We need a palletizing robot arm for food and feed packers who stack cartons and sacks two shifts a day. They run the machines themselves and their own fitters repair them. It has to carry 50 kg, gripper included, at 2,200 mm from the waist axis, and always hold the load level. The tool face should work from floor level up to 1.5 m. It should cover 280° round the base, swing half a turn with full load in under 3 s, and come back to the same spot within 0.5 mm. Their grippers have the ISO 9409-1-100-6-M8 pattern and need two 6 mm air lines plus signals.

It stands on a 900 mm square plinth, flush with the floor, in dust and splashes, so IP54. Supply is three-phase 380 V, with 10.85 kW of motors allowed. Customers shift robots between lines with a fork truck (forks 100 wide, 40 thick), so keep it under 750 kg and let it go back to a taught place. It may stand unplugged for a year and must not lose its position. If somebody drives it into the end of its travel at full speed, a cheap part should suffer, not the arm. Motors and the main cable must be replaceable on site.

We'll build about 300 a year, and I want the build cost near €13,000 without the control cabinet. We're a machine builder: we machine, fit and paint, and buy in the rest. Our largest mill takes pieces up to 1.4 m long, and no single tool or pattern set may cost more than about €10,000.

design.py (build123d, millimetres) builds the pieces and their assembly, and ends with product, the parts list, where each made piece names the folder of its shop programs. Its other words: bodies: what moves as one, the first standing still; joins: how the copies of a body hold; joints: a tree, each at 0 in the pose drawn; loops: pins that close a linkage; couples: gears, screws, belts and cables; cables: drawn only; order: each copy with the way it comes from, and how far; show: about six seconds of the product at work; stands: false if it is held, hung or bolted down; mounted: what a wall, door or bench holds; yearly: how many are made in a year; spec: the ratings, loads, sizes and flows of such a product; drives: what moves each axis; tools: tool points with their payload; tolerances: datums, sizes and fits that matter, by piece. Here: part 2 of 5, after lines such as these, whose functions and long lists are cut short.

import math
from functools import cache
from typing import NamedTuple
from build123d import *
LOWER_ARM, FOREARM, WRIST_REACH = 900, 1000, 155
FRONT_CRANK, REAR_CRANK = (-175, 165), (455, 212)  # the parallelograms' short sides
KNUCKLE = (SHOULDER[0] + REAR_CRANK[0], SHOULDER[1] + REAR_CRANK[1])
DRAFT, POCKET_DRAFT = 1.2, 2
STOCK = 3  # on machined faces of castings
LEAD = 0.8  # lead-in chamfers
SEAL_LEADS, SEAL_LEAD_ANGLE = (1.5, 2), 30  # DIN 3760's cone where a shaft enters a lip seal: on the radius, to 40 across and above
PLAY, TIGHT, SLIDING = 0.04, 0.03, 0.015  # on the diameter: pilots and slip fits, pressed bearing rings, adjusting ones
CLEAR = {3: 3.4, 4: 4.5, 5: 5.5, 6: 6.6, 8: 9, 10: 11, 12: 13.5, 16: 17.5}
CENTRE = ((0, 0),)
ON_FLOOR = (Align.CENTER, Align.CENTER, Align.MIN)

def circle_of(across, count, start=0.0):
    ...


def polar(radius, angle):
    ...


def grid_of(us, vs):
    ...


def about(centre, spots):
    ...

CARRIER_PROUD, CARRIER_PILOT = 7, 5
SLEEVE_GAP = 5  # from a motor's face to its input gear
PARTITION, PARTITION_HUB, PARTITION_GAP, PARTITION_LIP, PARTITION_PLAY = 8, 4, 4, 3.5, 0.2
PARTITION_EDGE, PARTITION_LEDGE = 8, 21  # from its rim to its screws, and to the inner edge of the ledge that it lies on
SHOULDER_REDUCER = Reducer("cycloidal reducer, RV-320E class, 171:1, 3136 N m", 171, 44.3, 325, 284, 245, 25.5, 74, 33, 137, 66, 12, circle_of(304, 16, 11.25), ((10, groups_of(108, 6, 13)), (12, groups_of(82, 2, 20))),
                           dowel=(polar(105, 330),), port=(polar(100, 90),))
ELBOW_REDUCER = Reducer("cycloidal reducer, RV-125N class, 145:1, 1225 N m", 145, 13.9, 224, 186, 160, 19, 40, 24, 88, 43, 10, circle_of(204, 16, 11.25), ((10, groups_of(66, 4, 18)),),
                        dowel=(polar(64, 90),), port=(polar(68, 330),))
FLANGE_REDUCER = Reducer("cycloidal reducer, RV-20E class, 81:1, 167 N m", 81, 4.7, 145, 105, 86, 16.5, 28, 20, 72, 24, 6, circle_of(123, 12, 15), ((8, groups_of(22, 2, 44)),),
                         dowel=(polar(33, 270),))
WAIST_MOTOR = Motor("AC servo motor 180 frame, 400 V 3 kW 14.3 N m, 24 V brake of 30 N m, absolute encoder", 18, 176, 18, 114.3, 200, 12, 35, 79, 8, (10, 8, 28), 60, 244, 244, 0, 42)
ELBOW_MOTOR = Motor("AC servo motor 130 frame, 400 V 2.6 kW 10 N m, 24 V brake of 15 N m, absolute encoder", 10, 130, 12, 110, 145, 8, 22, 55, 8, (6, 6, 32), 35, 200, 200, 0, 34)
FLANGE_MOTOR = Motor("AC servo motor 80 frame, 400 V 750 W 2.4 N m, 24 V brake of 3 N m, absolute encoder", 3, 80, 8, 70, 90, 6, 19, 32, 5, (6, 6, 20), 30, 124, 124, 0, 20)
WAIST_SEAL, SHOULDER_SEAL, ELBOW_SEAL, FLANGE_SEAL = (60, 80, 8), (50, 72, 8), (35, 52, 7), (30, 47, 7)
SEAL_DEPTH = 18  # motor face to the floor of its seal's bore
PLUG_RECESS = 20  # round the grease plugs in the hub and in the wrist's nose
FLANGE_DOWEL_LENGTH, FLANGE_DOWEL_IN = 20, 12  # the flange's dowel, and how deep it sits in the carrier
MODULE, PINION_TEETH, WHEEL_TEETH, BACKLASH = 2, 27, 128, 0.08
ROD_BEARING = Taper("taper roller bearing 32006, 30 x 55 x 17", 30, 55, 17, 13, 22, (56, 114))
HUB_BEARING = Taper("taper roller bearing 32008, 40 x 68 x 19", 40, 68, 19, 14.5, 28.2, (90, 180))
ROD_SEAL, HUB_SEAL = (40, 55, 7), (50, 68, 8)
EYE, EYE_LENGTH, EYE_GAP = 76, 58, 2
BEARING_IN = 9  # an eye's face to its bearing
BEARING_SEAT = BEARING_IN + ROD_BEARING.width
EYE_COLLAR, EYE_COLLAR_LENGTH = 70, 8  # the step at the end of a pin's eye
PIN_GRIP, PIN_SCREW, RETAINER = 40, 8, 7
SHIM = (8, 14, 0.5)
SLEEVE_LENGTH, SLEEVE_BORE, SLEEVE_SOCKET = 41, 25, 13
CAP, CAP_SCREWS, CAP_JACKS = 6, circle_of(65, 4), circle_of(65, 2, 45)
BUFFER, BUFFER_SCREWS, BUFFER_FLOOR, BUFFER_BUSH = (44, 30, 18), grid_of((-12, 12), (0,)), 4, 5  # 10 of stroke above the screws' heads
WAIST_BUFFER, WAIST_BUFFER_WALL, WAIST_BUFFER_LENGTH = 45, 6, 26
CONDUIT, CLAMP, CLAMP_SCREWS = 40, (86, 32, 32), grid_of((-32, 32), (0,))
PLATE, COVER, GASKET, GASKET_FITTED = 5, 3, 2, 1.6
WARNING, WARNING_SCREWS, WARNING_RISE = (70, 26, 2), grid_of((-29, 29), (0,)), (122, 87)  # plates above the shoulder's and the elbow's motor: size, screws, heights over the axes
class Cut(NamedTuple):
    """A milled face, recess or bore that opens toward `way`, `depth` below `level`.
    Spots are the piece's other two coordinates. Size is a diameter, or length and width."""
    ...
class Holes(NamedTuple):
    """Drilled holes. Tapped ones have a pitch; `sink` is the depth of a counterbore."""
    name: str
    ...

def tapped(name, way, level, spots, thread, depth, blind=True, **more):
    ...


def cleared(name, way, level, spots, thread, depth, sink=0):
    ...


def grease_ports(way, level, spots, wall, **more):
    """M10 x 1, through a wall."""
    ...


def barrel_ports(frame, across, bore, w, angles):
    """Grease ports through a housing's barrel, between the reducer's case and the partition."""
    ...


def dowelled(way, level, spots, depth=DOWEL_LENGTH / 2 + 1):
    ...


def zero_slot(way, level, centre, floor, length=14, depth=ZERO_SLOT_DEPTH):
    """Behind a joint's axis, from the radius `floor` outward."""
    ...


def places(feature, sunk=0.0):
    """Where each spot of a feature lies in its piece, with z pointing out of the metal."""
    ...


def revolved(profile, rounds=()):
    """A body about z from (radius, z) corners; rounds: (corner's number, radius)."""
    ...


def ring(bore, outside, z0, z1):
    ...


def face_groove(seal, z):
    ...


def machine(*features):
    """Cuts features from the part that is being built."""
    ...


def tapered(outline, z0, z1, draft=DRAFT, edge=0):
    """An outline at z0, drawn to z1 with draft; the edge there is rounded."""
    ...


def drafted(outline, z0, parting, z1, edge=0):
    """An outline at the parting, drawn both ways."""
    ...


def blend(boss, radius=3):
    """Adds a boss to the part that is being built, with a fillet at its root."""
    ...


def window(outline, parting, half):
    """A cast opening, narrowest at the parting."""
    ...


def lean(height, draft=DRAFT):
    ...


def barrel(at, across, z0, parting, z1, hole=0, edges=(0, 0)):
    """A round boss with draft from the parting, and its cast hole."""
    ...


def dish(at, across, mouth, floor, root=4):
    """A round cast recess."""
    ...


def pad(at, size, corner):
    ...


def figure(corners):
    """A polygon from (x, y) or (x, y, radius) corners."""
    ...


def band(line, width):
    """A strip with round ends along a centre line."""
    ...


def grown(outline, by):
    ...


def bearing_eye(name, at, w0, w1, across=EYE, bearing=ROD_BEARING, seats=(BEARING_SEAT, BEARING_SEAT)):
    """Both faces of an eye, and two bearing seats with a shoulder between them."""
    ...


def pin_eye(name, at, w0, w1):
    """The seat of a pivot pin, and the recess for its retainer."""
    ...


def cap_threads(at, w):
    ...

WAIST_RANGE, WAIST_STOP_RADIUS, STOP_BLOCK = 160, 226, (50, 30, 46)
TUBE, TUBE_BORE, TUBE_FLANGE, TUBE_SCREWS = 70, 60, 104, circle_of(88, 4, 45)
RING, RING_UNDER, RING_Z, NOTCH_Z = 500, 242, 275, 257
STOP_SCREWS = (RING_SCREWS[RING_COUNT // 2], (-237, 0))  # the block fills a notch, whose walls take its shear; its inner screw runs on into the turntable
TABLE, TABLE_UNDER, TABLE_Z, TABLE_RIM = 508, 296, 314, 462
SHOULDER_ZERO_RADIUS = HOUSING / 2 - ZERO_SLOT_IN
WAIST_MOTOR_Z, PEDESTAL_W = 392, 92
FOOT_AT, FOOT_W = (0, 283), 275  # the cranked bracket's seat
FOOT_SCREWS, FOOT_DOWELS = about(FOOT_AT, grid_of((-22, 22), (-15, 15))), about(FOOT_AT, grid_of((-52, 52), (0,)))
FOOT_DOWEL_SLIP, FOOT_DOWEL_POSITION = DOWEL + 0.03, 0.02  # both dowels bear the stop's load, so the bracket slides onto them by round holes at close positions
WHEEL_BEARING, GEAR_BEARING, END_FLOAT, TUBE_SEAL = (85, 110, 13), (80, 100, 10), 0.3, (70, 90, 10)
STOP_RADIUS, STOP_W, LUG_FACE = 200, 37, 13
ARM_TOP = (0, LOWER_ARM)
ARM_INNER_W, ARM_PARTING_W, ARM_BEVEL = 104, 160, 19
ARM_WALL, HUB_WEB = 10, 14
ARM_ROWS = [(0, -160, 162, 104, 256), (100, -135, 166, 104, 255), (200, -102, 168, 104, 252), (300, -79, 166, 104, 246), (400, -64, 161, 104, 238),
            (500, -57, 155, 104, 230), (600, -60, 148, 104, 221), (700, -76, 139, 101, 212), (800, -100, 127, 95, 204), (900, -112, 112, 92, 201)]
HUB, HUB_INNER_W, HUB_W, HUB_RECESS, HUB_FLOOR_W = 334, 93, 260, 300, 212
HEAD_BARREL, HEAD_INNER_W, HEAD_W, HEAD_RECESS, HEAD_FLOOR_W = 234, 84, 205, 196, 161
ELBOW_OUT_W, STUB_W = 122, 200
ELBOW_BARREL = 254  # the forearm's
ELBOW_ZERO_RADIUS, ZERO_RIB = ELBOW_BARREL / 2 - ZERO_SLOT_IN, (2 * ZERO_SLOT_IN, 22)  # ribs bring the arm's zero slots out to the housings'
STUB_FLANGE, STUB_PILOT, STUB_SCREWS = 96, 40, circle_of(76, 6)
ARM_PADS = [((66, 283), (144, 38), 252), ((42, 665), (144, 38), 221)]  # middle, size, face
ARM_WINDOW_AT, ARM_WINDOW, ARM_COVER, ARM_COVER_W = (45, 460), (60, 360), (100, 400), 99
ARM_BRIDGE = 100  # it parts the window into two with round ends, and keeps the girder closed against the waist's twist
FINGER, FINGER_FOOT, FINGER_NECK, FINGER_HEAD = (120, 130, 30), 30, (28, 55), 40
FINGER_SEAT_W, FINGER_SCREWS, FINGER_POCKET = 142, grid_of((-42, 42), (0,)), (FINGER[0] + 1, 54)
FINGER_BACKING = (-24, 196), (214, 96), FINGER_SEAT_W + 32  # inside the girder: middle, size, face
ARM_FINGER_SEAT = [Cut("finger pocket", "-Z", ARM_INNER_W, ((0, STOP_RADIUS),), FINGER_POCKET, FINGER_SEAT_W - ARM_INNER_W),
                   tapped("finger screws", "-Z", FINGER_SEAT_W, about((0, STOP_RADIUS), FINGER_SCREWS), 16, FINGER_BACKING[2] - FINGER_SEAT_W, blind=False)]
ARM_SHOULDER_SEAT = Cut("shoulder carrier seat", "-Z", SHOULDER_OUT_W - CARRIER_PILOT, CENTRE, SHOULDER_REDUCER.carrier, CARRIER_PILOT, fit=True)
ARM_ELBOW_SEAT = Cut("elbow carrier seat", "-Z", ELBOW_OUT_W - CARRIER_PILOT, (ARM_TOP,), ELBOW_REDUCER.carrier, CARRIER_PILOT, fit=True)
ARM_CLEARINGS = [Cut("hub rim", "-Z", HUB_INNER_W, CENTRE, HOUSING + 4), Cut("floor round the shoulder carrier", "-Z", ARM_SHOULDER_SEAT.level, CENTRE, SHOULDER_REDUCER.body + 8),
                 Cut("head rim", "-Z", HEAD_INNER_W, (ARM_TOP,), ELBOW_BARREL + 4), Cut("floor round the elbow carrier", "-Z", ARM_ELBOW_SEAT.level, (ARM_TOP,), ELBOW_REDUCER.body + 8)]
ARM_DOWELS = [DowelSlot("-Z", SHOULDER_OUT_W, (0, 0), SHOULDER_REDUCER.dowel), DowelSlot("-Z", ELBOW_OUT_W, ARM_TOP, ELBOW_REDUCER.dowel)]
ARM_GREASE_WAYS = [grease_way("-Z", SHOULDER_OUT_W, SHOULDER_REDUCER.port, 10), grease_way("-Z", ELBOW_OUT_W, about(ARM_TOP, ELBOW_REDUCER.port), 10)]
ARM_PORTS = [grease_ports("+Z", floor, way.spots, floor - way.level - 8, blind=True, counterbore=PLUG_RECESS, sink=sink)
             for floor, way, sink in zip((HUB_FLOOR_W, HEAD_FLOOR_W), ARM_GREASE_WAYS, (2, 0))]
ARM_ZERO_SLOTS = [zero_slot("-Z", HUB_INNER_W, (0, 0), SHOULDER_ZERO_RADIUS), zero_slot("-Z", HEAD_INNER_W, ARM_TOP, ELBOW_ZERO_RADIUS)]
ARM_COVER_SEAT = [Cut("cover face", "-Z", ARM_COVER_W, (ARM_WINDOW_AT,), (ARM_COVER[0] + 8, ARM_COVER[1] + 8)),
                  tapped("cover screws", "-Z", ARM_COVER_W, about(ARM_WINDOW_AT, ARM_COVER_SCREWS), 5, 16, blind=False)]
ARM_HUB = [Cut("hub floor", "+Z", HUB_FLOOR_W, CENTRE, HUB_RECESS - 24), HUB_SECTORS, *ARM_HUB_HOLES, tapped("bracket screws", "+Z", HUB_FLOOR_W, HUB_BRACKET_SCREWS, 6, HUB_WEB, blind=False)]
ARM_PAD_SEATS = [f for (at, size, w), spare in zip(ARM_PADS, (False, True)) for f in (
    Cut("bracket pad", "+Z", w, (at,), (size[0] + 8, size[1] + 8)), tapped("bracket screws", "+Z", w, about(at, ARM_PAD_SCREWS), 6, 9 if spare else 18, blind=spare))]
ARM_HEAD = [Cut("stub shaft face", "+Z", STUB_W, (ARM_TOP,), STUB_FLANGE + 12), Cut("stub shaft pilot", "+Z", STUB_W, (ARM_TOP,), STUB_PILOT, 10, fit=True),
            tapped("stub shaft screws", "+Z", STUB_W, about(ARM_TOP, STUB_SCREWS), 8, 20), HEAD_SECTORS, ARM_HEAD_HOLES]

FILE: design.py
def arm_girder(rows, wall=0):
    """The waisted box with bevelled edges, or with a wall the room inside it."""
    with BuildPart() as girder:
        for height, front, back, inner, face in rows:
            x0, x1, w0, w1, bevel = front + wall, back - wall, inner + wall, face - wall, ARM_BEVEL - 0.6 * wall
            low, high = lean(ARM_PARTING_W - w0 - bevel, 1.5), lean(w1 - bevel - ARM_PARTING_W, 1.5)
            with BuildSketch(Plane.XZ.offset(-height)):
                add(figure([(x0, ARM_PARTING_W), (x0 + low, w0 + bevel, 8), (x0 + low + bevel, w0, 8), (x1 - low - bevel, w0, 8), (x1 - low, w0 + bevel, 8),
                            (x1, ARM_PARTING_W), (x1 - high, w1 - bevel, 8), (x1 - high - bevel, w1, 8), (x0 + high + bevel, w1, 8), (x0 + high, w1 - bevel, 8)]))
        loft()
    return girder.part


@cache
def lower_arm_body():
    with BuildPart() as arm:
        add(arm_girder(ARM_ROWS))
        blend(barrel(ARM_TOP, HEAD_BARREL, HEAD_INNER_W - STOCK, ARM_PARTING_W, HEAD_W, edges=(2, 10)), 8)
        add(barrel((0, 0), HUB, HUB_INNER_W - STOCK, ARM_PARTING_W, HUB_W, edges=(2, 7)))
        fillet(arm.edges(Select.NEW).sort_by(Axis.X)[0], 6)  # it runs on all round the girder's root
        # ribs for the zero slots, and the stop finger's pocket
        for at, w in (((SHOULDER_ZERO_RADIUS, 0), HUB_INNER_W), ((ELBOW_ZERO_RADIUS, LOWER_ARM), HEAD_INNER_W)):
            add(tapered(pad(at, ZERO_RIB, 4), ARM_PARTING_W, w - STOCK))
        add(tapered(pad((0, STOP_RADIUS), [size - 2 * STOCK for size in FINGER_POCKET], 9), ARM_INNER_W - 2, FINGER_SEAT_W - STOCK, POCKET_DRAFT, 3), mode=Mode.SUBTRACT)
        # recesses outside, and the rooms for the reducers' noses inside
        add(dish((0, 0), HUB_RECESS, HUB_W, HUB_FLOOR_W + STOCK, 8), mode=Mode.SUBTRACT)
        add(dish(ARM_TOP, HEAD_RECESS, HEAD_W + 2, HEAD_FLOOR_W, 8), mode=Mode.SUBTRACT)
        add(dish((0, 0), SHOULDER_REDUCER.body + 18, HUB_INNER_W - STOCK, ARM_SHOULDER_SEAT.level - STOCK), mode=Mode.SUBTRACT)
        add(dish(ARM_TOP, ELBOW_REDUCER.body + 16, HEAD_INNER_W - STOCK, ARM_ELBOW_SEAT.level - STOCK), mode=Mode.SUBTRACT)
        add(dish(ARM_TOP, 100, ARM_ELBOW_SEAT.level - STOCK, HEAD_FLOOR_W - 14, 10), mode=Mode.SUBTRACT)
        # the stub shaft's boss
        add(revolved([(13, HEAD_FLOOR_W), (STUB_FLANGE / 2 + 5, HEAD_FLOOR_W), (STUB_FLANGE / 2 + 2, STUB_W + STOCK), (16, STUB_W + STOCK)]).moved(Pos(*ARM_TOP)))
        # bracket pads and the cover's pad
        for at, size, w in ARM_PADS:
            blend(tapered(pad(at, size, 16), w - 12, w + STOCK, 5), 2.5)
        add(tapered(pad(ARM_WINDOW_AT, ARM_COVER, 20), ARM_INNER_W + 2, ARM_COVER_W - STOCK))
    return arm.part


@cache
def lower_arm_room():
    with BuildPart() as room:
        add(arm_girder(ARM_ROWS[1:], ARM_WALL))
        add([ring(0, HUB - 4, 0, HUB_W), ring(0, HEAD_BARREL - 4, 0, HUB_W).moved(Pos(*ARM_TOP))], mode=Mode.SUBTRACT)
        with Locations((0, 465, ARM_PARTING_W)):
            Box(400, 724, 300, mode=Mode.INTERSECT)
        add(tapered(pad(*FINGER_BACKING[:2], 16), ARM_INNER_W, FINGER_BACKING[2], POCKET_DRAFT, 6), mode=Mode.SUBTRACT)
        width, length = ARM_WINDOW
        with BuildSketch(mode=Mode.PRIVATE) as opening:
            SlotOverall((length - ARM_BRIDGE) / 2, width, rotation=90)
        with Locations(ARM_WINDOW_AT), GridLocations(0, (length + ARM_BRIDGE) / 2, 1, 2):
            add(tapered(opening.sketch, ARM_INNER_W + 14, ARM_INNER_W - 40))
    return room.part


def hub_relief():
    """Thins the hub's floor inside its ring of screws"""
    return dish((0, 0), 134, ARM_SHOULDER_SEAT.level - 25, HUB_FLOOR_W - HUB_WEB, 10)


@cache
def lower_arm_casting():
    with BuildPart() as arm:
        add(lower_arm_body())
        add([lower_arm_room(), hub_relief()], mode=Mode.SUBTRACT)
    return arm.part


def make_lower_arm():
    with BuildPart() as arm:
        add(lower_arm_casting())
        machine(*ARM_CLEARINGS, ARM_SHOULDER_SEAT, ARM_ELBOW_SEAT, *ARM_DOWELS, *ARM_GREASE_WAYS, *ARM_ZERO_SLOTS, *ARM_COVER_SEAT, *ARM_FINGER_SEAT)
        machine(*ARM_HUB, *ARM_PAD_SEATS, *ARM_HEAD, *ARM_PORTS)
    return arm.part


# ---------------------------------------------------------------- forearm
TIP = (-FOREARM, 0)
FORE_HALF, TIP_BARREL, TIP_W = 72, 116, 76
FORE_WALL = 8
# distance from the elbow, underside, top
FORE_ROWS = [(0, -123, 122), (100, -127, 112), (200, -113, 96), (300, -97, 85), (400, -87, 79), (500, -81, 74),
             (600, -76, 70), (700, -71, 66), (800, -66, 63), (900, -61, 59), (1000, -55, 55)]
ELBOW_W, ELBOW_BACK_W, ELBOW_MOTOR_W = 76, -86, -90
ELBOW_SEAT_W = ELBOW_OUT_W - ELBOW_REDUCER.seat
FORE_PAD_W = -75
BOX_AT, BOX_PAD, BOX_WINDOW, BOX_SCREWS = (-228, 0), (98, 126), (56, 70), grid_of((-33, 33), (-48, 48))
OUTLET_AT, OUTLET_WINDOW, OUTLET_COVER, OUTLET_SCREWS = (-760, 0), (96, 56), (136, 84), grid_of((-58, 58), (-28, 28))
FORE_BUFFER_X, FORE_BUFFER_Y, LIFT_BOSS_X, LIFT_BOSS_Y = -600, 75, -145, 120
LIFT_BOSS_UNDER = 85  # inside the girder, so that the eye's thread is blind
ELBOW_PORTS = barrel_ports(Location(), ELBOW_BARREL, ELBOW_REDUCER.body, 38, (-67.5, 67.5))
ELBOW_TELLTALE = grease_ports("-Z", ELBOW_BACK_W, ((0, -98),), 12)
FORE_PARTITION_THREADS = tapped("partition screws", "+Z", ELBOW_SEAT_W - ELBOW_REDUCER.well, ELBOW_REDUCER.partition_screws, 5, 14)
FORE_TIP = bearing_eye("wrist pivot", TIP, -TIP_W, TIP_W, TIP_BARREL)
FORE_NEAR = [Cut("reducer recess", "+Z", ELBOW_W, CENTRE, ELBOW_REDUCER.flange + 2, ELBOW_W - ELBOW_SEAT_W),
             Cut("reducer pilot", "+Z", ELBOW_SEAT_W, CENTRE, ELBOW_REDUCER.body, ELBOW_REDUCER.well, fit=True),
             tapped("reducer screws", "+Z", ELBOW_SEAT_W, ELBOW_REDUCER.screws, 10, 21), zero_slot("+Z", ELBOW_W, (0, 0), ELBOW_ZERO_RADIUS)]
FORE_FAR = [Cut("motor face", "-Z", ELBOW_MOTOR_W, CENTRE, (148, 148)),
            Cut("motor pilot", "-Z", ELBOW_MOTOR_W, CENTRE, ELBOW_MOTOR.pilot, 6, fit=True),
            Cut("junction box face", "-Z", FORE_PAD_W, (BOX_AT,), (108, 136)),
            Cut("outlet cover face", "-Z", FORE_PAD_W, (OUTLET_AT,), (OUTLET_COVER[0] + 10, OUTLET_COVER[1] + 10)),
            tapped("motor screws", "-Z", ELBOW_MOTOR_W, ELBOW_MOTOR.screws, 8, 16),
            tapped("junction box screws", "-Z", FORE_PAD_W, about(BOX_AT, BOX_SCREWS), 6, 12, blind=False),
            tapped("outlet cover screws", "-Z", FORE_PAD_W, about(OUTLET_AT, OUTLET_SCREWS), 5, 12, blind=False),
            ELBOW_TELLTALE,
            tapped("warning plate screws", "-Z", ELBOW_BACK_W, about((0, WARNING_RISE[1]), WARNING_SCREWS), 3, 7)]
FORE_TOP = [Cut("buffer face", "+Y", FORE_BUFFER_Y, ((FORE_BUFFER_X, 0),), (76, 60)),
            Cut("lifting boss", "+Y", LIFT_BOSS_Y, ((LIFT_BOSS_X, 0),), 48),
            tapped("buffer screws", "+Y", FORE_BUFFER_Y, about((FORE_BUFFER_X, 0), BUFFER_SCREWS), 5, 16, blind=False),
            tapped("lifting eye thread", "+Y", LIFT_BOSS_Y, ((LIFT_BOSS_X, 0),), 12, 22)]


def fore_girder(rows, wall=0):
    """The tapered box with round edges, or with a wall the room inside it."""
    half, corner = FORE_HALF - wall, 16 - wall
    with BuildPart() as girder:
        for distance, under, top in rows:
            y0, y1, fall = under + wall, top - wall, lean(half, 1.5)
            with BuildSketch(Plane.YZ.offset(-distance)):
                add(figure([(y0, 0), (y0 + fall, -half, corner), (y1 - fall, -half, corner), (y1, 0), (y1 - fall, half, corner), (y0 + fall, half, corner)]))
        loft()
    return girder.part


@cache
def forearm_body():
    with BuildPart() as arm:
        add(fore_girder(FORE_ROWS))
        add(barrel((0, 0), ELBOW_BARREL, ELBOW_BACK_W, 0, ELBOW_W, edges=(10, 3)))
        add(barrel(TIP, TIP_BARREL, -TIP_W - STOCK, 0, TIP_W + STOCK))
        # pads for the motor, the junction box and the outlet cover
        add(tapered(pad((0, 0), (136, 136), 12), ELBOW_BACK_W, ELBOW_MOTOR_W - STOCK))
        blend(tapered(pad(BOX_AT, BOX_PAD, 10), 2 - FORE_HALF, FORE_PAD_W - STOCK), 2)
        blend(tapered(pad(OUTLET_AT, OUTLET_COVER, 10), 2 - FORE_HALF, FORE_PAD_W - STOCK), 2)
        # the buffer's seat and the lifting boss
        add(drafted(pad((FORE_BUFFER_X, FORE_BUFFER_Y - 4), (60, 14), 2), -22, 0, 22))
        add(revolved([(0, -20), (20, -20), (20, STOCK), (0, STOCK)], [(2, 9)]).moved(Pos(LIFT_BOSS_X, LIFT_BOSS_Y) * Rot(-90, 0, 0)))
    return arm.part


@cache
def forearm_rooms():
    """The girder's inside with its two windows, the elbow's room with the partition's ledge, and the tip's hole"""
    with BuildPart() as room:
        add(fore_girder(FORE_ROWS, FORE_WALL))
        with Locations((-530, 0, 0)):
            Box(850, 300, 200, mode=Mode.INTERSECT)
        add(ring(0, ELBOW_BARREL - 4, -100, 100), mode=Mode.SUBTRACT)
        add(drafted(pad((LIFT_BOSS_X + 24, LIFT_BOSS_UNDER + 20), (80, 40), 8), -16, 0, 16), mode=Mode.SUBTRACT)
        for at, size in ((BOX_AT, BOX_WINDOW), (OUTLET_AT, OUTLET_WINDOW)):
            add(tapered(pad(at, size, 12), 12 - FORE_HALF, -FORE_HALF - 45))
    pilot, ledge, ledge_w = ELBOW_REDUCER.body / 2 - STOCK, ELBOW_REDUCER.body / 2 - PARTITION_LEDGE, ELBOW_SEAT_W - ELBOW_REDUCER.well + STOCK
    elbow = revolved([(0, -125), (30, -125), (32, -64), (82, -64), (90, -74), (114, -74), (114, -4), (ledge, 4), (ledge, ledge_w), (pilot, ledge_w),
                      (pilot, ELBOW_W), (pilot - 2, ELBOW_W + 30), (0, ELBOW_W + 30)], [(5, 6), (6, 6), (7, 3)])
    tip = revolved([(0, -110), (22, -110), (23, -80), (23, -44), (40, -32), (40, 32), (23, 44), (23, 80), (22, 110), (0, 110)]).moved(Pos(*TIP))
    return [room.part, elbow, tip]


@cache
def forearm_casting():
    with BuildPart() as arm:
        add(forearm_body())
        add(forearm_rooms(), mode=Mode.SUBTRACT)
    return arm.part


def make_forearm():
    with BuildPart() as arm:
        add(forearm_casting())
        machine(*FORE_NEAR, *FORE_FAR)
        machine(*FORE_TIP, *FORE_TOP, *ELBOW_PORTS, FORE_PARTITION_THREADS)
    return arm.part


# ---------------------------------------------------------------- wrist housing
CUP, CUP_INSIDE, CUP_UNDER, CUP_FLOOR, CUP_BACK = 208, 180, -73, -42, -66
DRUM_D, FLANGE_SEAT_Y, FLANGE_MOTOR_Y, TOOL_FACE_Y = 168, -86, -25, -156
FLANGE_OUT_Y = FLANGE_SEAT_Y - FLANGE_REDUCER.seat
CHEEK_INNER_W, CHEEK_W, FAR_CHEEK_W, PIVOT_BOSS_W, HORN_W = 80, 112, -108, 130, 134
FLANGE_AXIS = (-WRIST_REACH, 0)
NEAR_CHEEK = [(-184, CUP_UNDER - STOCK), (-54, CUP_UNDER - STOCK, 10), (107, -20, 54), (-246, 284, 46), (-202, 62, 60)]
FAR_CHEEK = [(-200, CUP_UNDER - STOCK), (-54, CUP_UNDER - STOCK, 10), (107, -20, 52), (0, 71, 52), (-130, CUP_FLOOR + 4, 30), (-200, CUP_FLOOR + 4, 4)]
CHEEK_WINDOW = [(-140, -32, 8), (-62, -32, 8), (-62, 26, 30), (-40, 58, 8), (-112, 130, 10), (-163, 102, 10)]
CUP_RIM = [(-120, CUP_FLOOR + 2), (-66, CUP_FLOOR + 4, 80), (36, -8, 90), (CHEEK_INNER_W, 62), (CHEEK_W, 61)]  # (w, y): it climbs to the horn
RIM_BLEND = [(CHEEK_INNER_W, [(-221, 60), (-196, 60), (-207, 112)]), (CHEEK_INNER_W + 14, [(-199, 61), (-196, 61), (-198, 68)])]
NOSE_SCREWS = grid_of((-186, -164), (-60,))
WRIST_UNDERSIDE = [Cut("reducer face", "-Y", FLANGE_SEAT_Y, (FLANGE_AXIS,), DRUM_D + 12),
                   Cut("reducer pilot", "-Y", FLANGE_SEAT_Y, (FLANGE_AXIS,), FLANGE_REDUCER.body, 29, fit=True),
                   tapped("reducer screws", "-Y", FLANGE_SEAT_Y, about(FLANGE_AXIS, FLANGE_REDUCER.screws), 6, 15)]
WRIST_TOP = [Cut("motor face", "+Y", FLANGE_MOTOR_Y, (FLANGE_AXIS,), (92, 92)),
             Cut("motor pilot", "+Y", FLANGE_MOTOR_Y, (FLANGE_AXIS,), FLANGE_MOTOR.pilot, 6, fit=True),
             Cut("seal seat", "+Y", FLANGE_MOTOR_Y - 6, (FLANGE_AXIS,), FLANGE_SEAL[1], SEAL_DEPTH - 6, fit=True),
             tapped("motor screws", "+Y", FLANGE_MOTOR_Y, about(FLANGE_AXIS, FLANGE_MOTOR.screws), 6, 15)]
WRIST_NEAR = [Cut("pivot face", "+Z", PIVOT_BOSS_W, CENTRE, EYE + 12),
              Cut("pivot bore", "+Z", PIVOT_BOSS_W, CENTRE, ROD_SEAL[0], PIVOT_BOSS_W - CHEEK_INNER_W + 2, fit=True),
              cap_threads((0, 0), PIVOT_BOSS_W), tapped("thread for a hose clip", "+Z", CHEEK_W, ((-74, -46),), 6, 12)]
WRIST_HORN = pin_eye("horn", FRONT_CRANK, CHEEK_INNER_W, HORN_W)
WRIST_CLIP_AT = (-42, -22)  # it holds the leads near the pivot's axis, where their span hardly changes
FLANGE_PORTS = [grease_ports("-X", 4 - WRIST_REACH - CUP / 2, ((-61, 0),), 52), grease_ports("-Z", FAR_CHEEK_W, ((-140, -62),), 62)]
MARK_RADIUS, MARK, MARK_SCREWS = 82.5, (22, 10, 2), grid_of((-7, 7), (0,))  # the flange's zero marks
WRIST_MARK_Y, FLANGE_MARK_Z = FLANGE_SEAT_Y + 6, 62
WRIST_MARK_FLAT = Cut("zero mark flat", "-Y", CUP_UNDER, ((-WRIST_REACH - MARK_RADIUS - 15, 0),), (30, 70), over=20)
WRIST_MARK_THREADS = tapped("zero mark screws", "-X", -WRIST_REACH - MARK_RADIUS, tuple((WRIST_MARK_Y, u) for u, _ in MARK_SCREWS), 3, 7)
WRIST_FAR = [Cut("sleeve bore", "-Z", FAR_CHEEK_W, CENTRE, ROD_SEAL[0], -FAR_CHEEK_W - CHEEK_INNER_W + 2, fit=True),
             tapped("nose bracket screws", "-Z", FAR_CHEEK_W, NOSE_SCREWS, 5, 12), tapped("clip screw", "-Z", FAR_CHEEK_W, (WRIST_CLIP_AT,), 6, 14), FLANGE_PORTS[1]]


def rim_blend():
    """Runs the cup's rim out into the horn's front edge."""
    with BuildPart() as web:
        for w, corners in RIM_BLEND:
            with BuildSketch(Plane.XY.offset(w)):
                add(figure(corners))
        loft(ruled=True)
    return web.part


@cache
def wrist_casting():
    under = CUP_UNDER - STOCK
    standing = Pos(-WRIST_REACH, 0, 0) * Rot(-90, 0, 0)  # z along the flange's axis
    with BuildPart() as wrist:
        # the cup: its wall is open toward the forearm, and its rim climbs to the horn
        add(revolved([(0, under), (CUP / 2, under), (CUP / 2, 70), (CUP_INSIDE / 2, 70), (CUP_INSIDE / 2, CUP_FLOOR), (0, CUP_FLOOR)], [(4, 3)]).moved(standing))
        with BuildSketch(Plane.ZY):
            add(figure([*CUP_RIM, (CHEEK_W, 90), (-120, 90)]))
        extrude(amount=300, mode=Mode.SUBTRACT)
        with Locations((-176, CUP_FLOOR, 0)):
            Box(200, 200, 300, align=(Align.MIN, Align.MIN, Align.CENTER), mode=Mode.SUBTRACT)
        with Locations((-WRIST_REACH, under, 0)):
            Box(120, CUP_FLOOR - under, 2 * CHEEK_INNER_W, align=(Align.MIN, Align.MIN, Align.CENTER))
        split(bisect_by=Plane.YZ.offset(CUP_BACK), keep=Keep.BOTTOM)
        # cheeks, window and bosses
        add([tapered(figure(NEAR_CHEEK), CHEEK_INNER_W, CHEEK_W, edge=4), rim_blend()])
        add(tapered(figure(FAR_CHEEK), -CHEEK_INNER_W, FAR_CHEEK_W, edge=2))
        add(tapered(figure(CHEEK_WINDOW), CHEEK_W, CHEEK_INNER_W, POCKET_DRAFT), mode=Mode.SUBTRACT)
        fillet(wrist.faces().sort_by(Axis.Z)[-1].inner_wires()[0].edges(), 3)
        for at, top in (((0, 0), PIVOT_BOSS_W), (FRONT_CRANK, HORN_W)):
            blend(revolved([(0, CHEEK_W - 6), (EYE / 2 + 1, CHEEK_W - 6), (EYE / 2, top + STOCK), (0, top + STOCK)]).moved(Pos(*at)), 2)
        # the reducer's collar below and the motor's pad above
        add(ring(0, DRUM_D + 2 * STOCK, FLANGE_SEAT_Y - STOCK, under).moved(standing))
        add(tapered(pad((0, 0), (86, 86), 10), CUP_FLOOR, FLANGE_MOTOR_Y + STOCK).moved(standing))
        bore = FLANGE_REDUCER.body / 2 - STOCK
        add(revolved([(0, -100), (bore, -100), (bore, -57), (42, -50), (19, -50), (19, 0), (0, 0)]).moved(standing), mode=Mode.SUBTRACT)
        # the recess for the front grease plug
        add(dish((0, 0), PLUG_RECESS, 5, 0, 2).moved(places(FLANGE_PORTS[0])[0]), mode=Mode.SUBTRACT)
    return wrist.part


def make_wrist_housing():
    with BuildPart() as wrist:
        add(wrist_casting())
        # the underside, round the reducer's collar
        with BuildSketch(Plane.XZ.offset(-CUP_UNDER)):
            with Locations(FLANGE_AXIS):
                Circle(170)
                Circle(DRUM_D / 2, mode=Mode.SUBTRACT)
        extrude(amount=20, mode=Mode.SUBTRACT)
        machine(*WRIST_UNDERSIDE, WRIST_MARK_FLAT, WRIST_MARK_THREADS, *WRIST_TOP)
        machine(*WRIST_NEAR, *WRIST_HORN, *WRIST_FAR, FLANGE_PORTS[0])
    return wrist.part


# ---------------------------------------------------------------- upper rod
FRONT_EYE_W = HORN_W + EYE_GAP
UPPER_ROD_W, ROD_DEPTH, ROD_THICK, FLUTE, FLUTE_DEPTH = FRONT_EYE_W + EYE_LENGTH / 2, 66, 34, 44, 7
UPPER_ROD_CREST, UPPER_ROD_KNEE = (-450, 71), (-135, 57)
UPPER_PIN_W = 213
STRIKER_AT, STRIKER = (-360, 58), (60, 25, 165)
STRIKER_W, STRIKER_PAD_W, STRIKER_TOP = UPPER_ROD_W - ROD_THICK / 2 - 2, UPPER_ROD_W + ROD_THICK / 2 + 1, STRIKER_AT[1] + STRIKER[1] / 2
# a ledge on the rod's far side backs the striker from above, and two screws hold its heel up against it
LEDGE_W, LEDGE_TOP, STRIKER_SCREWS = 80, 102, grid_of((-16, 16), (-18,))

UPPER_ROD_LEDGE = Cut("striker seat", "-Z", LEDGE_W, ((STRIKER_AT[0], STRIKER_TOP - 20),), (90, 40), STRIKER_W - LEDGE_W)
UPPER_ROD_STRIKER_THREADS = tapped("striker screws", "-Y", STRIKER_TOP, about((STRIKER_AT[0], STRIKER_W), STRIKER_SCREWS), 10, 18)
UPPER_ROD_CUTS = [*bearing_eye("front eye", TIP, FRONT_EYE_W, FRONT_EYE_W + EYE_LENGTH), cap_threads(TIP, FRONT_EYE_W + EYE_LENGTH),
                  *pin_eye("rear eye", (0, 0), 144, UPPER_PIN_W)]


def fluted_bar(line, flute_line, middle):
    """A cast bar along a line, with a recessed web on both sides."""
    with BuildPart() as bar:
        add(drafted(band(line, ROD_DEPTH), middle - ROD_THICK / 2, middle, middle + ROD_THICK / 2, 3))
        for way in (1, -1):
            face = middle + way * ROD_THICK / 2
            add(tapered(band(flute_line, FLUTE), face, face - way * FLUTE_DEPTH, 12, 3), mode=Mode.SUBTRACT)
    return bar.part


def cast_eye(at, w, parting):
    return barrel(at, EYE + 2, w - STOCK, parting, w + EYE_LENGTH + STOCK, hole=42)


def eye_collar(at, w):
    with BuildSketch() as outline:
        with Locations(at):
            Circle(EYE_COLLAR / 2)
    return tapered(outline.sketch, w - EYE_COLLAR_LENGTH, w + STOCK, POCKET_DRAFT)


@cache
def upper_rod_casting():
    with BuildLine() as line:
        bow = ThreePointArc(TIP, UPPER_ROD_CREST, UPPER_ROD_KNEE)
        TangentArc(UPPER_ROD_KNEE, (0, 0), tangent=bow % 1)
    with BuildPart() as rod:
        add(fluted_bar(line.wire(), line.wire().trim(0.075, 0.925), UPPER_ROD_W))
        blend(cast_eye(TIP, FRONT_EYE_W, UPPER_ROD_W))
        add(window(Face(Wire.make_circle(22)), UPPER_ROD_W, 33).moved(Pos(*TIP)), mode=Mode.SUBTRACT)
        blend(barrel((0, 0), EYE + 2, 144, UPPER_ROD_W, UPPER_PIN_W - EYE_COLLAR_LENGTH, edges=(1.5, 2)), 2)
        add(eye_collar((0, 0), UPPER_PIN_W))
        add(drafted(pad(STRIKER_AT, (64, 44), 6), STRIKER_W - STOCK, UPPER_ROD_W, STRIKER_PAD_W))
        under = STRIKER_TOP - STOCK - 1
        add(tapered(pad((STRIKER_AT[0], (under + LEDGE_TOP) / 2), (66, LEDGE_TOP - under), 6), UPPER_ROD_W - 5, LEDGE_W, edge=2))
    return rod.part


def make_upper_rod():
    with BuildPart() as rod:
        add(upper_rod_casting())
        machine(*UPPER_ROD_CUTS, UPPER_ROD_LEDGE, UPPER_ROD_STRIKER_THREADS)
    return rod.part


# ---------------------------------------------------------------- rocker
ROCKER_W, ROCKER_THICK, ROCKER_WEB, ROCKER_RIM = 246, 36, 22, 8
ROCKER_EYE_W = UPPER_PIN_W + EYE_GAP
ROCKER_HUB, ROCKER_HUB_W, HUB_SEATS, ROCKER_PLATE_SCREWS = 102, (215, 300), (30, 31), circle_of(84, 6)
REAR_PIN_W = 295
ROCKER_EDGES = [((-186, 196), (170, 266), (460, 247)), ((460, 177), (219, 96), (34, -34)), ((-40, -26), (-108, 58), (-196, 138))]  # three arcs
ROCKER_WINDOW = [(-78, 170, 36), (90, 202, 300), (306, 206, 24), (10, 52, 24), (-58, 98, 50)]
ROCKER_SLOTS = [((-54, 204), (60, 225), 26), ((167, 235), (307, 237), 28), ((274, 158), (375, 189), 28), ((196, 114), (116, 68), 22), ((-112, 100), (-62, 54), 18)]
ROCKER_CUTS = [*bearing_eye("hub", (0, 0), *ROCKER_HUB_W, ROCKER_HUB, HUB_BEARING, HUB_SEATS),
               *bearing_eye("front eye", FRONT_CRANK, ROCKER_EYE_W, ROCKER_EYE_W + EYE_LENGTH),
               *pin_eye("rear eye", REAR_CRANK, 224, REAR_PIN_W),
               cap_threads(FRONT_CRANK, ROCKER_EYE_W + EYE_LENGTH), tapped("hub plate screws", "+Z", ROCKER_HUB_W[1], ROCKER_PLATE_SCREWS, 5, 11)]


@cache
def rocker_casting():
    half = ROCKER_THICK / 2
    with BuildSketch() as outline:
        with BuildLine():
            for edge, following in zip(ROCKER_EDGES, ROCKER_EDGES[1:] + ROCKER_EDGES[:1]):
                ThreePointArc(*edge)
                Line(edge[2], following[0])
        make_face()
        fillet(outline.vertices(), 14)
    with BuildPart() as rocker:
        add(drafted(outline.sketch, ROCKER_W - half, ROCKER_W, ROCKER_W + half, 2))
        for way in (1, -1):
            add(tapered(grown(outline.sketch, -ROCKER_RIM), ROCKER_W + way * half, ROCKER_W + way * ROCKER_WEB / 2, 12, 3), mode=Mode.SUBTRACT)
        add(drafted(grown(figure(ROCKER_WINDOW), ROCKER_RIM - 1), ROCKER_W - half, ROCKER_W, ROCKER_W + half, 2))
        add(window(figure(ROCKER_WINDOW), ROCKER_W, half), mode=Mode.SUBTRACT)
        for start, end, width in ROCKER_SLOTS:
            add(window(band(Wire([Edge.make_line(start, end)]), width), ROCKER_W, half), mode=Mode.SUBTRACT)
        add(barrel((0, 0), ROCKER_HUB + 2, ROCKER_HUB_W[0] - STOCK, ROCKER_W, ROCKER_HUB_W[1] + STOCK))
        add(cast_eye(FRONT_CRANK, ROCKER_EYE_W, ROCKER_W))
        add([barrel(REAR_CRANK, EYE + 2, 224, ROCKER_W, REAR_PIN_W - EYE_COLLAR_LENGTH, edges=(3, 2)), eye_collar(REAR_CRANK, REAR_PIN_W)])
        add(barrel(REAR_CRANK, EYE + 10, 226, ROCKER_W, 270, edges=(3, 3)))
        for at, radius in (((0, 0), 29), (FRONT_CRANK, 23)):
            add(window(Face(Wire.make_circle(radius)), ROCKER_W, 60).moved(Pos(*at)), mode=Mode.SUBTRACT)
    return rocker.part


def make_rocker():
    with BuildPart() as rocker:
        add(rocker_casting())
        machine(*ROCKER_CUTS)
    return rocker.part


# ---------------------------------------------------------------- rear rod and cranked bracket
TOP_EYE_W = REAR_PIN_W + EYE_GAP
REAR_ROD_W = TOP_EYE_W + EYE_LENGTH / 2
KNUCKLE_W, FORK_W, FORK_TOP, FORK_THROAT = 264, (232, 354), 86, 58
BRACKET_W = KNUCKLE_W + EYE_LENGTH / 2
FORK_AT, FORK_GAP = (FORK_THROAT - 60, BRACKET_W), (120, EYE_LENGTH + 2 * EYE_GAP)
FORK_SLOT = [Cut("fork slot", way, x, (FORK_AT,), FORK_GAP, 43) for way, x in (("+X", 42), ("-X", -42))]
REAR_ROD_CUTS = [*bearing_eye("top eye", ARM_TOP, TOP_EYE_W, TOP_EYE_W + EYE_LENGTH), cap_threads(ARM_TOP, TOP_EYE_W + EYE_LENGTH),
                 Cut("knuckle face", "+Z", FORK_W[1], CENTRE, EYE + 8),
                 Cut("knuckle pin bore", "+Z", FORK_W[1], CENTRE, ROD_SEAL[0], 36, fit=True), cap_threads((0, 0), FORK_W[1]),
                 Cut("knuckle sleeve bore", "-Z", FORK_W[0], CENTRE, ROD_SEAL[0], 36, fit=True)]
BRACKET_LINE = [KNUCKLE, (KNUCKLE[0], 650), (186, FOOT_AT[1]), (20, FOOT_AT[1])]
BRACKET_FOOT_W = 313
BRACKET_HOLES = cleared("foot screws", "+Z", BRACKET_FOOT_W, FOOT_SCREWS, 12, BRACKET_FOOT_W - FOOT_W, 10)
BRACKET_CUTS = [*bearing_eye("knuckle eye", KNUCKLE, KNUCKLE_W, KNUCKLE_W + EYE_LENGTH),
                Cut("foot", "-Z", FOOT_W, (FOOT_AT,), (166, 84)), dowelled("-Z", FOOT_W, FOOT_DOWELS, 20)._replace(d=FOOT_DOWEL_SLIP), BRACKET_HOLES]


def fork_room():
    with BuildPart() as room:
        with BuildSketch(Plane.YZ):
            add(pad((FORK_AT[0] - STOCK, BRACKET_W), (FORK_GAP[0], FORK_GAP[1] - 2 * STOCK), 10))
        extrude(amount=60, both=True)
    return room.part


@cache
def rear_rod_casting():
    with BuildSketch() as fork:
        Circle(EYE / 2 + 3)
        add(pad((0, FORK_TOP / 2), (ROD_DEPTH + 6, FORK_TOP), 12))
        fillet(fork.vertices().filter_by_position(Axis.Y, 10, 30), 10)
    with BuildPart() as rod:
        add(fluted_bar(Wire([Edge.make_line((0, FORK_TOP - 20), ARM_TOP)]), Wire([Edge.make_line((0, FORK_TOP + 36), (0, LOWER_ARM - 76))]), REAR_ROD_W))
        blend(cast_eye(ARM_TOP, TOP_EYE_W, REAR_ROD_W))
        add(window(Face(Wire.make_circle(22)), REAR_ROD_W, 33).moved(Pos(*ARM_TOP)), mode=Mode.SUBTRACT)
        blend(drafted(fork.sketch, FORK_W[0], REAR_ROD_W, FORK_W[1] - 2, 5))
        add(barrel((0, 0), EYE + 2, REAR_ROD_W - 10, REAR_ROD_W, FORK_W[1] + STOCK))
        add(fork_room(), mode=Mode.SUBTRACT)
    return rod.part


def make_rear_rod():
    with BuildPart() as rod:
        add(rear_rod_casting())
        machine(*FORK_SLOT, *REAR_ROD_CUTS)
    return rod.part


@cache
def bracket_casting():
    with BuildLine() as line:
        FilletPolyline(*BRACKET_LINE, radius=70)
    with BuildPart() as bracket:
        add(fluted_bar(line.wire(), line.wire().trim(0.125, 0.84), BRACKET_W))
        blend(cast_eye(KNUCKLE, KNUCKLE_W, BRACKET_W))
        add(window(Face(Wire.make_circle(22)), BRACKET_W, 33).moved(Pos(*KNUCKLE)), mode=Mode.SUBTRACT)
        add(drafted(pad(FOOT_AT, (152, ROD_DEPTH + 3), 6), FOOT_W - STOCK, BRACKET_W, BRACKET_FOOT_W, 2))
    return bracket.part


def make_cranked_bracket():
    with BuildPart() as bracket:
        add(bracket_casting())
        machine(*BRACKET_CUTS)
    return bracket.part


# ---------------------------------------------------------------- turned pieces
def stepped(outside, inside=(), edge=0.5, leads=()):
    """A turned section from (diameter, z0, z1) steps in rising z; the ends and the bore's mouths are chamfered.
    leads: the (diameter, z) corners that enter a lip seal or a bearing, and get a cone."""
    def wall(steps, way):
        corners = []
        for k, (d, z0, z1) in enumerate(steps):
            for z, along, end in ((z0, 1, k == 0), (z1, -1, k == len(steps) - 1)):
                rise = run = edge if end and d else 0
                if (d, z) in leads:
                    rise = SEAL_LEADS[d > 40]
                    run = rise / math.tan(math.radians(SEAL_LEAD_ANGLE))
                corners += [(d / 2 + way * rise, z), (d / 2, z + along * run)][::along] if rise else [(d / 2, z)]
        return corners
    return wall(outside, -1), wall(inside or [(0, outside[0][1], outside[-1][2])], 1)


def turned(section, *features):
    outside, inside = section
    with BuildPart() as piece:
        add(revolved([*outside, *reversed(inside)]))
        machine(*features)
    return piece.part


def countersunk(z0, z1):
    """The bore for a pin's countersunk screw, whose head is at z1."""
    head, hole = 2.24 * PIN_SCREW / 2 + 0.04, CLEAR[PIN_SCREW] / 2
    return [(hole, z0), (hole, z1 - head + hole), (head, z1)]


def end_thread(way, level):
    return tapped("retainer screw", way, level, CENTRE, PIN_SCREW, 20)


# pins, sleeves and retainers
# only a cone that goes on before the pin is in its eye is pressed; the others slide, so that the shim can be tried and changed
PRESS_JOURNAL, JOURNAL, SHANK, SEAL_LAND = ROD_BEARING.bore + TIGHT, ROD_BEARING.bore - SLIDING, ROD_BEARING.bore - 0.02, ROD_SEAL[0] - 0.02  # p6, g6, f7, f7
PIN_START, PIN_END = 2 - PIN_GRIP - EYE_GAP, EYE_LENGTH - BEARING_IN - SHIM[2]
PIVOT_PIN = stepped([(SHANK, PIN_START, -EYE_GAP), (SEAL_LAND, -EYE_GAP, BEARING_IN), (PRESS_JOURNAL, BEARING_IN, BEARING_SEAT), (JOURNAL, BEARING_SEAT, PIN_END)],
                    edge=LEAD, leads=[(SEAL_LAND, -EYE_GAP)])
PIVOT_PIN_THREADS = [end_thread("-Z", PIN_START), end_thread("+Z", PIN_END)]
ROD_RETAINER = stepped([(38, 0, RETAINER)])[0], countersunk(0, RETAINER)
HUB_RETAINER = stepped([(48, 0, RETAINER)])[0], countersunk(0, RETAINER)
PIVOT_CAP = stepped([(ROD_BEARING.outside - 0.1, -1.5, 0), (EYE, 0, CAP)])
CAP_HOLES = cleared("cap screws", "+Z", CAP, CAP_SCREWS, 4, CAP, 4)
CAP_JACK_THREADS = tapped("jacking holes", "+Z", CAP, CAP_JACKS, 4, CAP, blind=False)
PIVOT_SLEEVE = (stepped([(SEAL_LAND, 0, SLEEVE_LENGTH)], edge=LEAD, leads=[(SEAL_LAND, 0)])[0],
                [(SLEEVE_BORE / 2 + 0.5, 0), (SLEEVE_BORE / 2, 0.5), (SLEEVE_BORE / 2, SLEEVE_SOCKET), *countersunk(SLEEVE_SOCKET, SLEEVE_LENGTH)])


def fork_pin(cheek, eye):
    """A headed pin through a fork: its collar bears on the first bearing, and its tip enters the sleeve."""
    collar, end = -cheek - BEARING_IN, -cheek - eye + BEARING_IN + SHIM[2]
    tip = end - SLEEVE_SOCKET
    section = stepped([(SLEEVE_BORE - 0.02, tip, end), (JOURNAL, end, collar), (SEAL_LAND, collar, 0), (EYE, 0, CAP)], edge=LEAD, leads=[(JOURNAL, end), (SEAL_LAND, collar)])
    return section, end_thread("-Z", tip), CAP_HOLES, CAP_JACK_THREADS


KNUCKLE_PIN = fork_pin(FORK_W[1] - KNUCKLE_W - EYE_LENGTH, EYE_LENGTH)
WRIST_PIN = fork_pin(PIVOT_BOSS_W - TIP_W, 2 * TIP_W)
STUB_PLATE, STUB_JOURNALS = 12, (HUB_SEAL[0] - 0.02, HUB_BEARING.bore - SLIDING)
STUB_COLLAR = ROCKER_HUB_W[0] + HUB_SEATS[0] - HUB_BEARING.width - STUB_W
STUB_END = ROCKER_HUB_W[1] - HUB_SEATS[1] + HUB_BEARING.width - STUB_W
STUB_HOLES = cleared("flange screws", "+Z", STUB_PLATE, STUB_SCREWS, 8, STUB_PLATE, 7)
STUB_SHAFT = (stepped([(STUB_PILOT - 0.02, -8, 0), (STUB_FLANGE, 0, STUB_PLATE), (STUB_JOURNALS[0], STUB_PLATE, STUB_COLLAR), (STUB_JOURNALS[1], STUB_COLLAR, STUB_END - SHIM[2])],
                      edge=LEAD, leads=[(STUB_JOURNALS[0], STUB_COLLAR)]),
              end_thread("+Z", STUB_END - SHIM[2]), STUB_HOLES)
# the waist's cable tube and gears
TUBE_LENGTH = 215
TUBE_HOLES = cleared("flange screws", "-Z", -8, TUBE_SCREWS, 6, 8)
CABLE_TUBE = stepped([(TUBE_FLANGE, -8, 0), (TUBE + 2 - PLAY, 0, 16), (TUBE, 16, TUBE_LENGTH)], [(TUBE_BORE, -8, TUBE_LENGTH)], 1.5, [(TUBE, TUBE_LENGTH)])
WHEEL_Z, WHEEL_FACE, WHEEL_SPIGOT, WHEEL_SCREWS = 272, 18, 84, circle_of(112, 6)
WHEEL_HOLES = cleared("input gear screws", "+Z", WHEEL_FACE, WHEEL_SCREWS, 8, WHEEL_FACE, 8)
WHEEL_BLANK = stepped([(MODULE * (WHEEL_TEETH + 2), 0, WHEEL_FACE), (92, WHEEL_FACE, TABLE_UNDER - WHEEL_Z), (WHEEL_BEARING[0] + TIGHT, TABLE_UNDER - WHEEL_Z, 37)],
                      [(WHEEL_SPIGOT, 0, 4), (TUBE + 4, 4, 37)])
PINION_END = WAIST_MOTOR_Z - WHEEL_Z + 2
PINION_NECK, PINION_START = 60, PINION_END - WHEEL_FACE - 4
KEYWAY_RELIEF = (WAIST_MOTOR.keyway_end, WAIST_MOTOR.keyway_end + 6)
PINION_BLANK = stepped([(WAIST_MOTOR.sleeve, SLEEVE_GAP, PINION_NECK), (48, PINION_NECK, PINION_START), (MODULE * (PINION_TEETH + 2), PINION_START, PINION_END)],
                       [(WAIST_MOTOR.shaft, SLEEVE_GAP, KEYWAY_RELIEF[0]), (43, *KEYWAY_RELIEF), (WAIST_MOTOR.shaft, KEYWAY_RELIEF[1], WAIST_MOTOR.shaft_length),
                        (CLEAR[8], WAIST_MOTOR.shaft_length, PINION_END)], leads=[(WAIST_MOTOR.sleeve, PINION_NECK)])
# the tool face is ISO 9409-1-100-6-M8
DRUM_FLOOR, DRUM_HEIGHT, TOOL_RECESS = FLANGE_OUT_Y - TOOL_FACE_Y, FLANGE_SEAT_Y - TOOL_FACE_Y - 2, 6
TOOL_FLANGE = stepped([(DRUM_D, 0, DRUM_HEIGHT)], [(63, 0, TOOL_RECESS), (22, TOOL_RECESS, DRUM_FLOOR), (FLANGE_REDUCER.carrier, DRUM_FLOOR, DRUM_FLOOR + CARRIER_PILOT),
                                                   (FLANGE_REDUCER.flange + 5, DRUM_FLOOR + CARRIER_PILOT, DRUM_HEIGHT)], 1)
TOOL_CARRIER_HOLES = cleared("carrier screws", "-Z", TOOL_RECESS, FLANGE_REDUCER.output[0][1], 8, DRUM_FLOOR - TOOL_RECESS, 8)
TOOL_FLANGE_CUTS = [TOOL_CARRIER_HOLES, tapped("tool screws", "-Z", 0, circle_of(100, 6, 30), 8, 16), Holes("tool dowel", "-Z", 0, ((-50, 0),), 8, 10, blind=True, reamed=True),
                    Cut("zero mark flat", "+Z", DRUM_HEIGHT, ((-MARK_RADIUS - 15, 0),), (30, 70), 12),
                    dowelled("+Z", DRUM_FLOOR, FLANGE_REDUCER.dowel, FLANGE_DOWEL_LENGTH - FLANGE_DOWEL_IN + 1)]
TOOL_MARK_THREADS = tapped("zero mark screws", "-X", -MARK_RADIUS, about((0, FLANGE_MARK_Z), MARK_SCREWS), 3, 9, blind=False)
STRIKER_HOLES = cleared("screws", "-Y", -STRIKER[1] / 2, STRIKER_SCREWS, 10, STRIKER[1], 11)
STOP_BLOCK_HOLES = cleared("screws", "+Z", STOP_BLOCK[2], tuple((-x - WAIST_STOP_RADIUS, 0) for x, _ in STOP_SCREWS), 12, STOP_BLOCK[2], 12)
STOP_BLOCK_BEVEL = (10, NOTCH_Z - RING_UNDER + 2)  # size and height: it clears the notch's round corners
WAIST_BUFFER_HOLE = cleared("screw", "+Z", WAIST_BUFFER, CENTRE, 5, WAIST_BUFFER, WAIST_BUFFER - WAIST_BUFFER_WALL + 1)
FINGER_SEAT = Cut("seat", "-Y", 0, ((0, FINGER[2] / 2),), FINGER[::2])
FINGER_HOLES = cleared("screws", "+Y", FINGER_FOOT, about((0, FINGER[2] / 2), FINGER_SCREWS), 16, FINGER_FOOT)
FINGER_FLANKS = [Cut(name, "+Z", FINGER[2], tuple((way * (width + reach) / 2, FINGER_FOOT + length / 2) for way in (1, -1)), (reach, length), FINGER[2])
                 for name, width, length, reach in (("head", FINGER_HEAD, 115, 60), ("neck", *FINGER_NECK, 28))]


def make_pivot_pin():
    return turned(PIVOT_PIN, *PIVOT_PIN_THREADS)


def make_knuckle_pin():
    return turned(*KNUCKLE_PIN)


def make_wrist_pin():
    return turned(*WRIST_PIN)


def make_pivot_sleeve():
    return turned(PIVOT_SLEEVE)


def make_pin_retainer():
    return turned(ROD_RETAINER)


def make_hub_retainer():
    return turned(HUB_RETAINER)


def make_pivot_cap():
    return turned(PIVOT_CAP, CAP_HOLES, CAP_JACK_THREADS)


def make_stub_shaft():
    return turned(*STUB_SHAFT)


def make_cable_tube():
    return turned(CABLE_TUBE, TUBE_HOLES)


def make_tool_flange():
    return turned(TOOL_FLANGE, *TOOL_FLANGE_CUTS, TOOL_MARK_THREADS)


def partition_section(r, seal):
    """It lies on its ledge at z = 0."""
    return stepped([(seal[1] + 16, -PARTITION_HUB, 0), (r.body - PARTITION_PLAY, 0, PARTITION)])


def partition_bores(seal):
    """The input gear's seal goes in from the motor's side."""
    floor = PARTITION - PARTITION_LIP
    return [Cut("seal seat", "-Z", -PARTITION_HUB, CENTRE, seal[1], PARTITION_HUB + floor, fit=True), Cut("gear way", "-Z", floor, CENTRE, seal[1] - 8, PARTITION_LIP + 0.5)]


def partition_holes(r):
    return cleared("screws", "+Z", PARTITION, r.partition_screws, 5, PARTITION)


def partition(r, seal):
    with BuildPart() as disc:
        add(turned(partition_section(r, seal), *partition_bores(seal), partition_holes(r)))
        add(face_groove(r.partition_seal, 0), mode=Mode.SUBTRACT)
    return disc.part


def make_shoulder_partition():
    return partition(SHOULDER_REDUCER, SHOULDER_SEAL)


def make_elbow_partition():
    return partition(ELBOW_REDUCER, ELBOW_SEAL)


def tooth_gaps(teeth, z0, z1):
    """Involute gaps at 20 degrees; a tooth stands on +x."""
    pitch, pressure = MODULE * teeth / 2, math.radians(20)
    base, root, tip = pitch * math.cos(pressure), pitch - 1.25 * MODULE, pitch + 1.1 * MODULE

    def half_gap(r):
        angle = math.acos(min(base / r, 1))
        return math.degrees((math.pi * MODULE / 2 + BACKLASH) / (2 * pitch) + math.tan(angle) - angle - math.tan(pressure) + pressure)

    flank = [polar(r, half_gap(r)) for r in (root + (tip - root) * k / 6 for k in range(7))]
    other = [(x, -y) for x, y in flank]
    with BuildPart() as gap:
        with BuildSketch(Plane.XY.offset(z0)):
            with BuildLine():
                Spline(*flank)
                Spline(*other)
                Line(flank[0], other[0])
                Line(flank[-1], other[-1])
            make_face()
        extrude(amount=z1 - z0)
    return [gap.part.moved(Rot(0, 0, 360 * (k + 0.5) / teeth)) for k in range(teeth)]


def keyway_top(m):
    return m.shaft / 2 + 0.4 * m.key[1] + 0.2


def keyway(m):
    with BuildPart() as way:
        with Locations((0, 0, SLEEVE_GAP)):
            Box(keyway_top(m), m.key[0], m.keyway_end - SLEEVE_GAP, align=(Align.MIN, Align.CENTER, Align.MIN))
    return way.part


def make_waist_wheel():
    with BuildPart() as wheel:
        add(turned(WHEEL_BLANK, WHEEL_HOLES))
        add(tooth_gaps(WHEEL_TEETH, 0, WHEEL_FACE), mode=Mode.SUBTRACT)
    return wheel.part


def make_waist_pinion():
    with BuildPart() as pinion:
        add(turned(PINION_BLANK))
        add([*tooth_gaps(PINION_TEETH, PINION_START, PINION_END), keyway(WAIST_MOTOR)], mode=Mode.SUBTRACT)
    return pinion.part


def make_striker():
    """The bar on the upper rod that meets the forearm's buffer 32 degrees above level."""
    with BuildPart() as bar:
        Box(*STRIKER, align=(Align.CENTER, Align.CENTER, Align.MAX))
        machine(STRIKER_HOLES)
    return bar.part


def make_stop_block():
    """Under the waist ring; it meets the base's buffers a degree beyond each end of the range."""
    bevel, height = STOP_BLOCK_BEVEL
    with BuildPart() as block:
        Box(*STOP_BLOCK[:2], height, align=ON_FLOOR)
        chamfer(block.edges().filter_by(Axis.Z).group_by(Axis.X)[0], bevel)
        with Locations((0, 0, height)):
            Box(*STOP_BLOCK[:2], STOP_BLOCK[2] - height, align=ON_FLOOR)
        machine(STOP_BLOCK_HOLES)
    return block.part


def make_stop_finger():
    """A tee whose foot lies in the lower arm's pocket at y = 0."""
    with BuildPart() as finger:
        Box(*FINGER, align=(Align.CENTER, Align.MIN, Align.MIN))
        machine(*FINGER_FLANKS, FINGER_HOLES)
    return finger.part


def make_buffer():
    length, width, height = BUFFER
    with BuildPart() as buffer:
        add(tapered(pad((0, 0), (length, width), 5), 0, height, 3, 2))
        with Locations(*BUFFER_SCREWS):
            add(revolved([(0, 0), (3.3, 0), (3.45, BUFFER_FLOOR), (5, BUFFER_FLOOR), (5 + lean(height), height), (0, height)]), mode=Mode.SUBTRACT)
    return buffer.part


def waist_buffer_blank():
    with BuildPart() as tube:
        with BuildSketch(Plane.XZ):
            with Locations((0, WAIST_BUFFER / 2)):
                Circle(WAIST_BUFFER / 2)
                Circle(WAIST_BUFFER / 2 - WAIST_BUFFER_WALL, mode=Mode.SUBTRACT)
        extrude(amount=WAIST_BUFFER_LENGTH / 2, both=True)
    return tube.part


def make_waist_buffer():
    """It lies on z = 0; its screw passes the outer wall and bears on the inner one."""
    with BuildPart() as buffer:
        add(waist_buffer_blank())
        machine(WAIST_BUFFER_HOLE)
    return buffer.part


# ---------------------------------------------------------------- sheet pieces and the junction box
K_FACTOR = 0.38  # all bends are square, with a radius of one thickness, and lie along y
BRACKET_SHEET, FLOOR_SHEET = 4, 2
CLAMP_W = ROCKER_HUB_W[1] + BRACKET_SHEET
CONDUIT_W = CLAMP_W + CLAMP[2]
ARM_CLAMP_Y, ROCKER_CLAMP_Y, MAST_CLAMP_Y = 331, 98, 235
JUNCTION, JUNCTION_Y, JUNCTION_LIP = (208, 100, 65), 26, 3
JUNCTION_ROOM, JUNCTION_BAY, JUNCTION_FLOOR = (180, 78), (44, 88), 8  # the bay gives room round the conduit's nut
JUNCTION_SCREWS = grid_of((-38, 38), (-97, 97)) + grid_of((-44.5, 44.5), (-32, 32))
BOX_EARTH_AT, COVER_EARTH_AT = (72, -30), (-28, 72)
JUNCTION_COVER_W, JUNCTION_INLET = FORE_PAD_W - JUNCTION[2] - 2 * GASKET_FITTED, JUNCTION[2] + GASKET_FITTED - CLAMP[2]
# split cable entries: a lead's plug passes the cut-out, and its slit grommet goes into the frame afterwards. Leads are (place, diameter)
ENTRY, ENTRY_CUTOUT, ENTRY_SCREWS = (98, 58, 17), (65, 36), grid_of((-41.5, 41.5), (-16, 16))
GROMMETS = grid_of((-21, 0, 21), (10.5, -10.5))
LID_LEADS = [(GROMMETS[0], 10), (GROMMETS[4], 10), (GROMMETS[1], 6), (GROMMETS[5], 6)]
JUNCTION_LEADS = [(GROMMETS[0], 10), (GROMMETS[1], 6)]
OUTLET_LEADS = [(spot, 6) for spot in GROMMETS]
JUNCTION_ENTRY = Pos(0, -38) * Rot(0, 0, 90)
ENTRY_HOLES = cleared("screws", "+Z", ENTRY[2], ENTRY_SCREWS, 5, ENTRY[2], 2)
ENTRY_THREADS = tapped("cable entry screws", "+Z", PLATE, ENTRY_SCREWS, 5, PLATE, blind=False)
JUNCTION_ENTRY_THREADS = ENTRY_THREADS._replace(frame=JUNCTION_ENTRY)
NOSE_AT, NOSE_BEND, NOSE_LEG, NOSE_FITTINGS = (-175, -60), 34, 76, grid_of((34, 60), (0, -26))
# the base's sockets have the cut-out and screws of size 16B; their hoods are 57 wide over the levers
SOCKET_FLANGE, SOCKET_CUTOUT, SOCKET_SCREWS, SOCKET_PEGS = (43, 115), (35, 82), grid_of((-16, 16), (-51.5, 51.5)), 57
CONNECTOR_PLATE, SOCKETS, SOCKET_SEAT = (226, 124), grid_of((9, 77), (0,)), PLATE + GASKET_FITTED
AIR_INLETS, EARTH_AT = grid_of((-54, -82), (-36,)), (-32, -36)
BOARD_AT, BOARD, BOARD_SCREWS, BOARD_HOLE, STANDOFF = (-61, 12), (66, 48, 1.6), grid_of((-28, 28), (-19, 19)), 3.2, 10
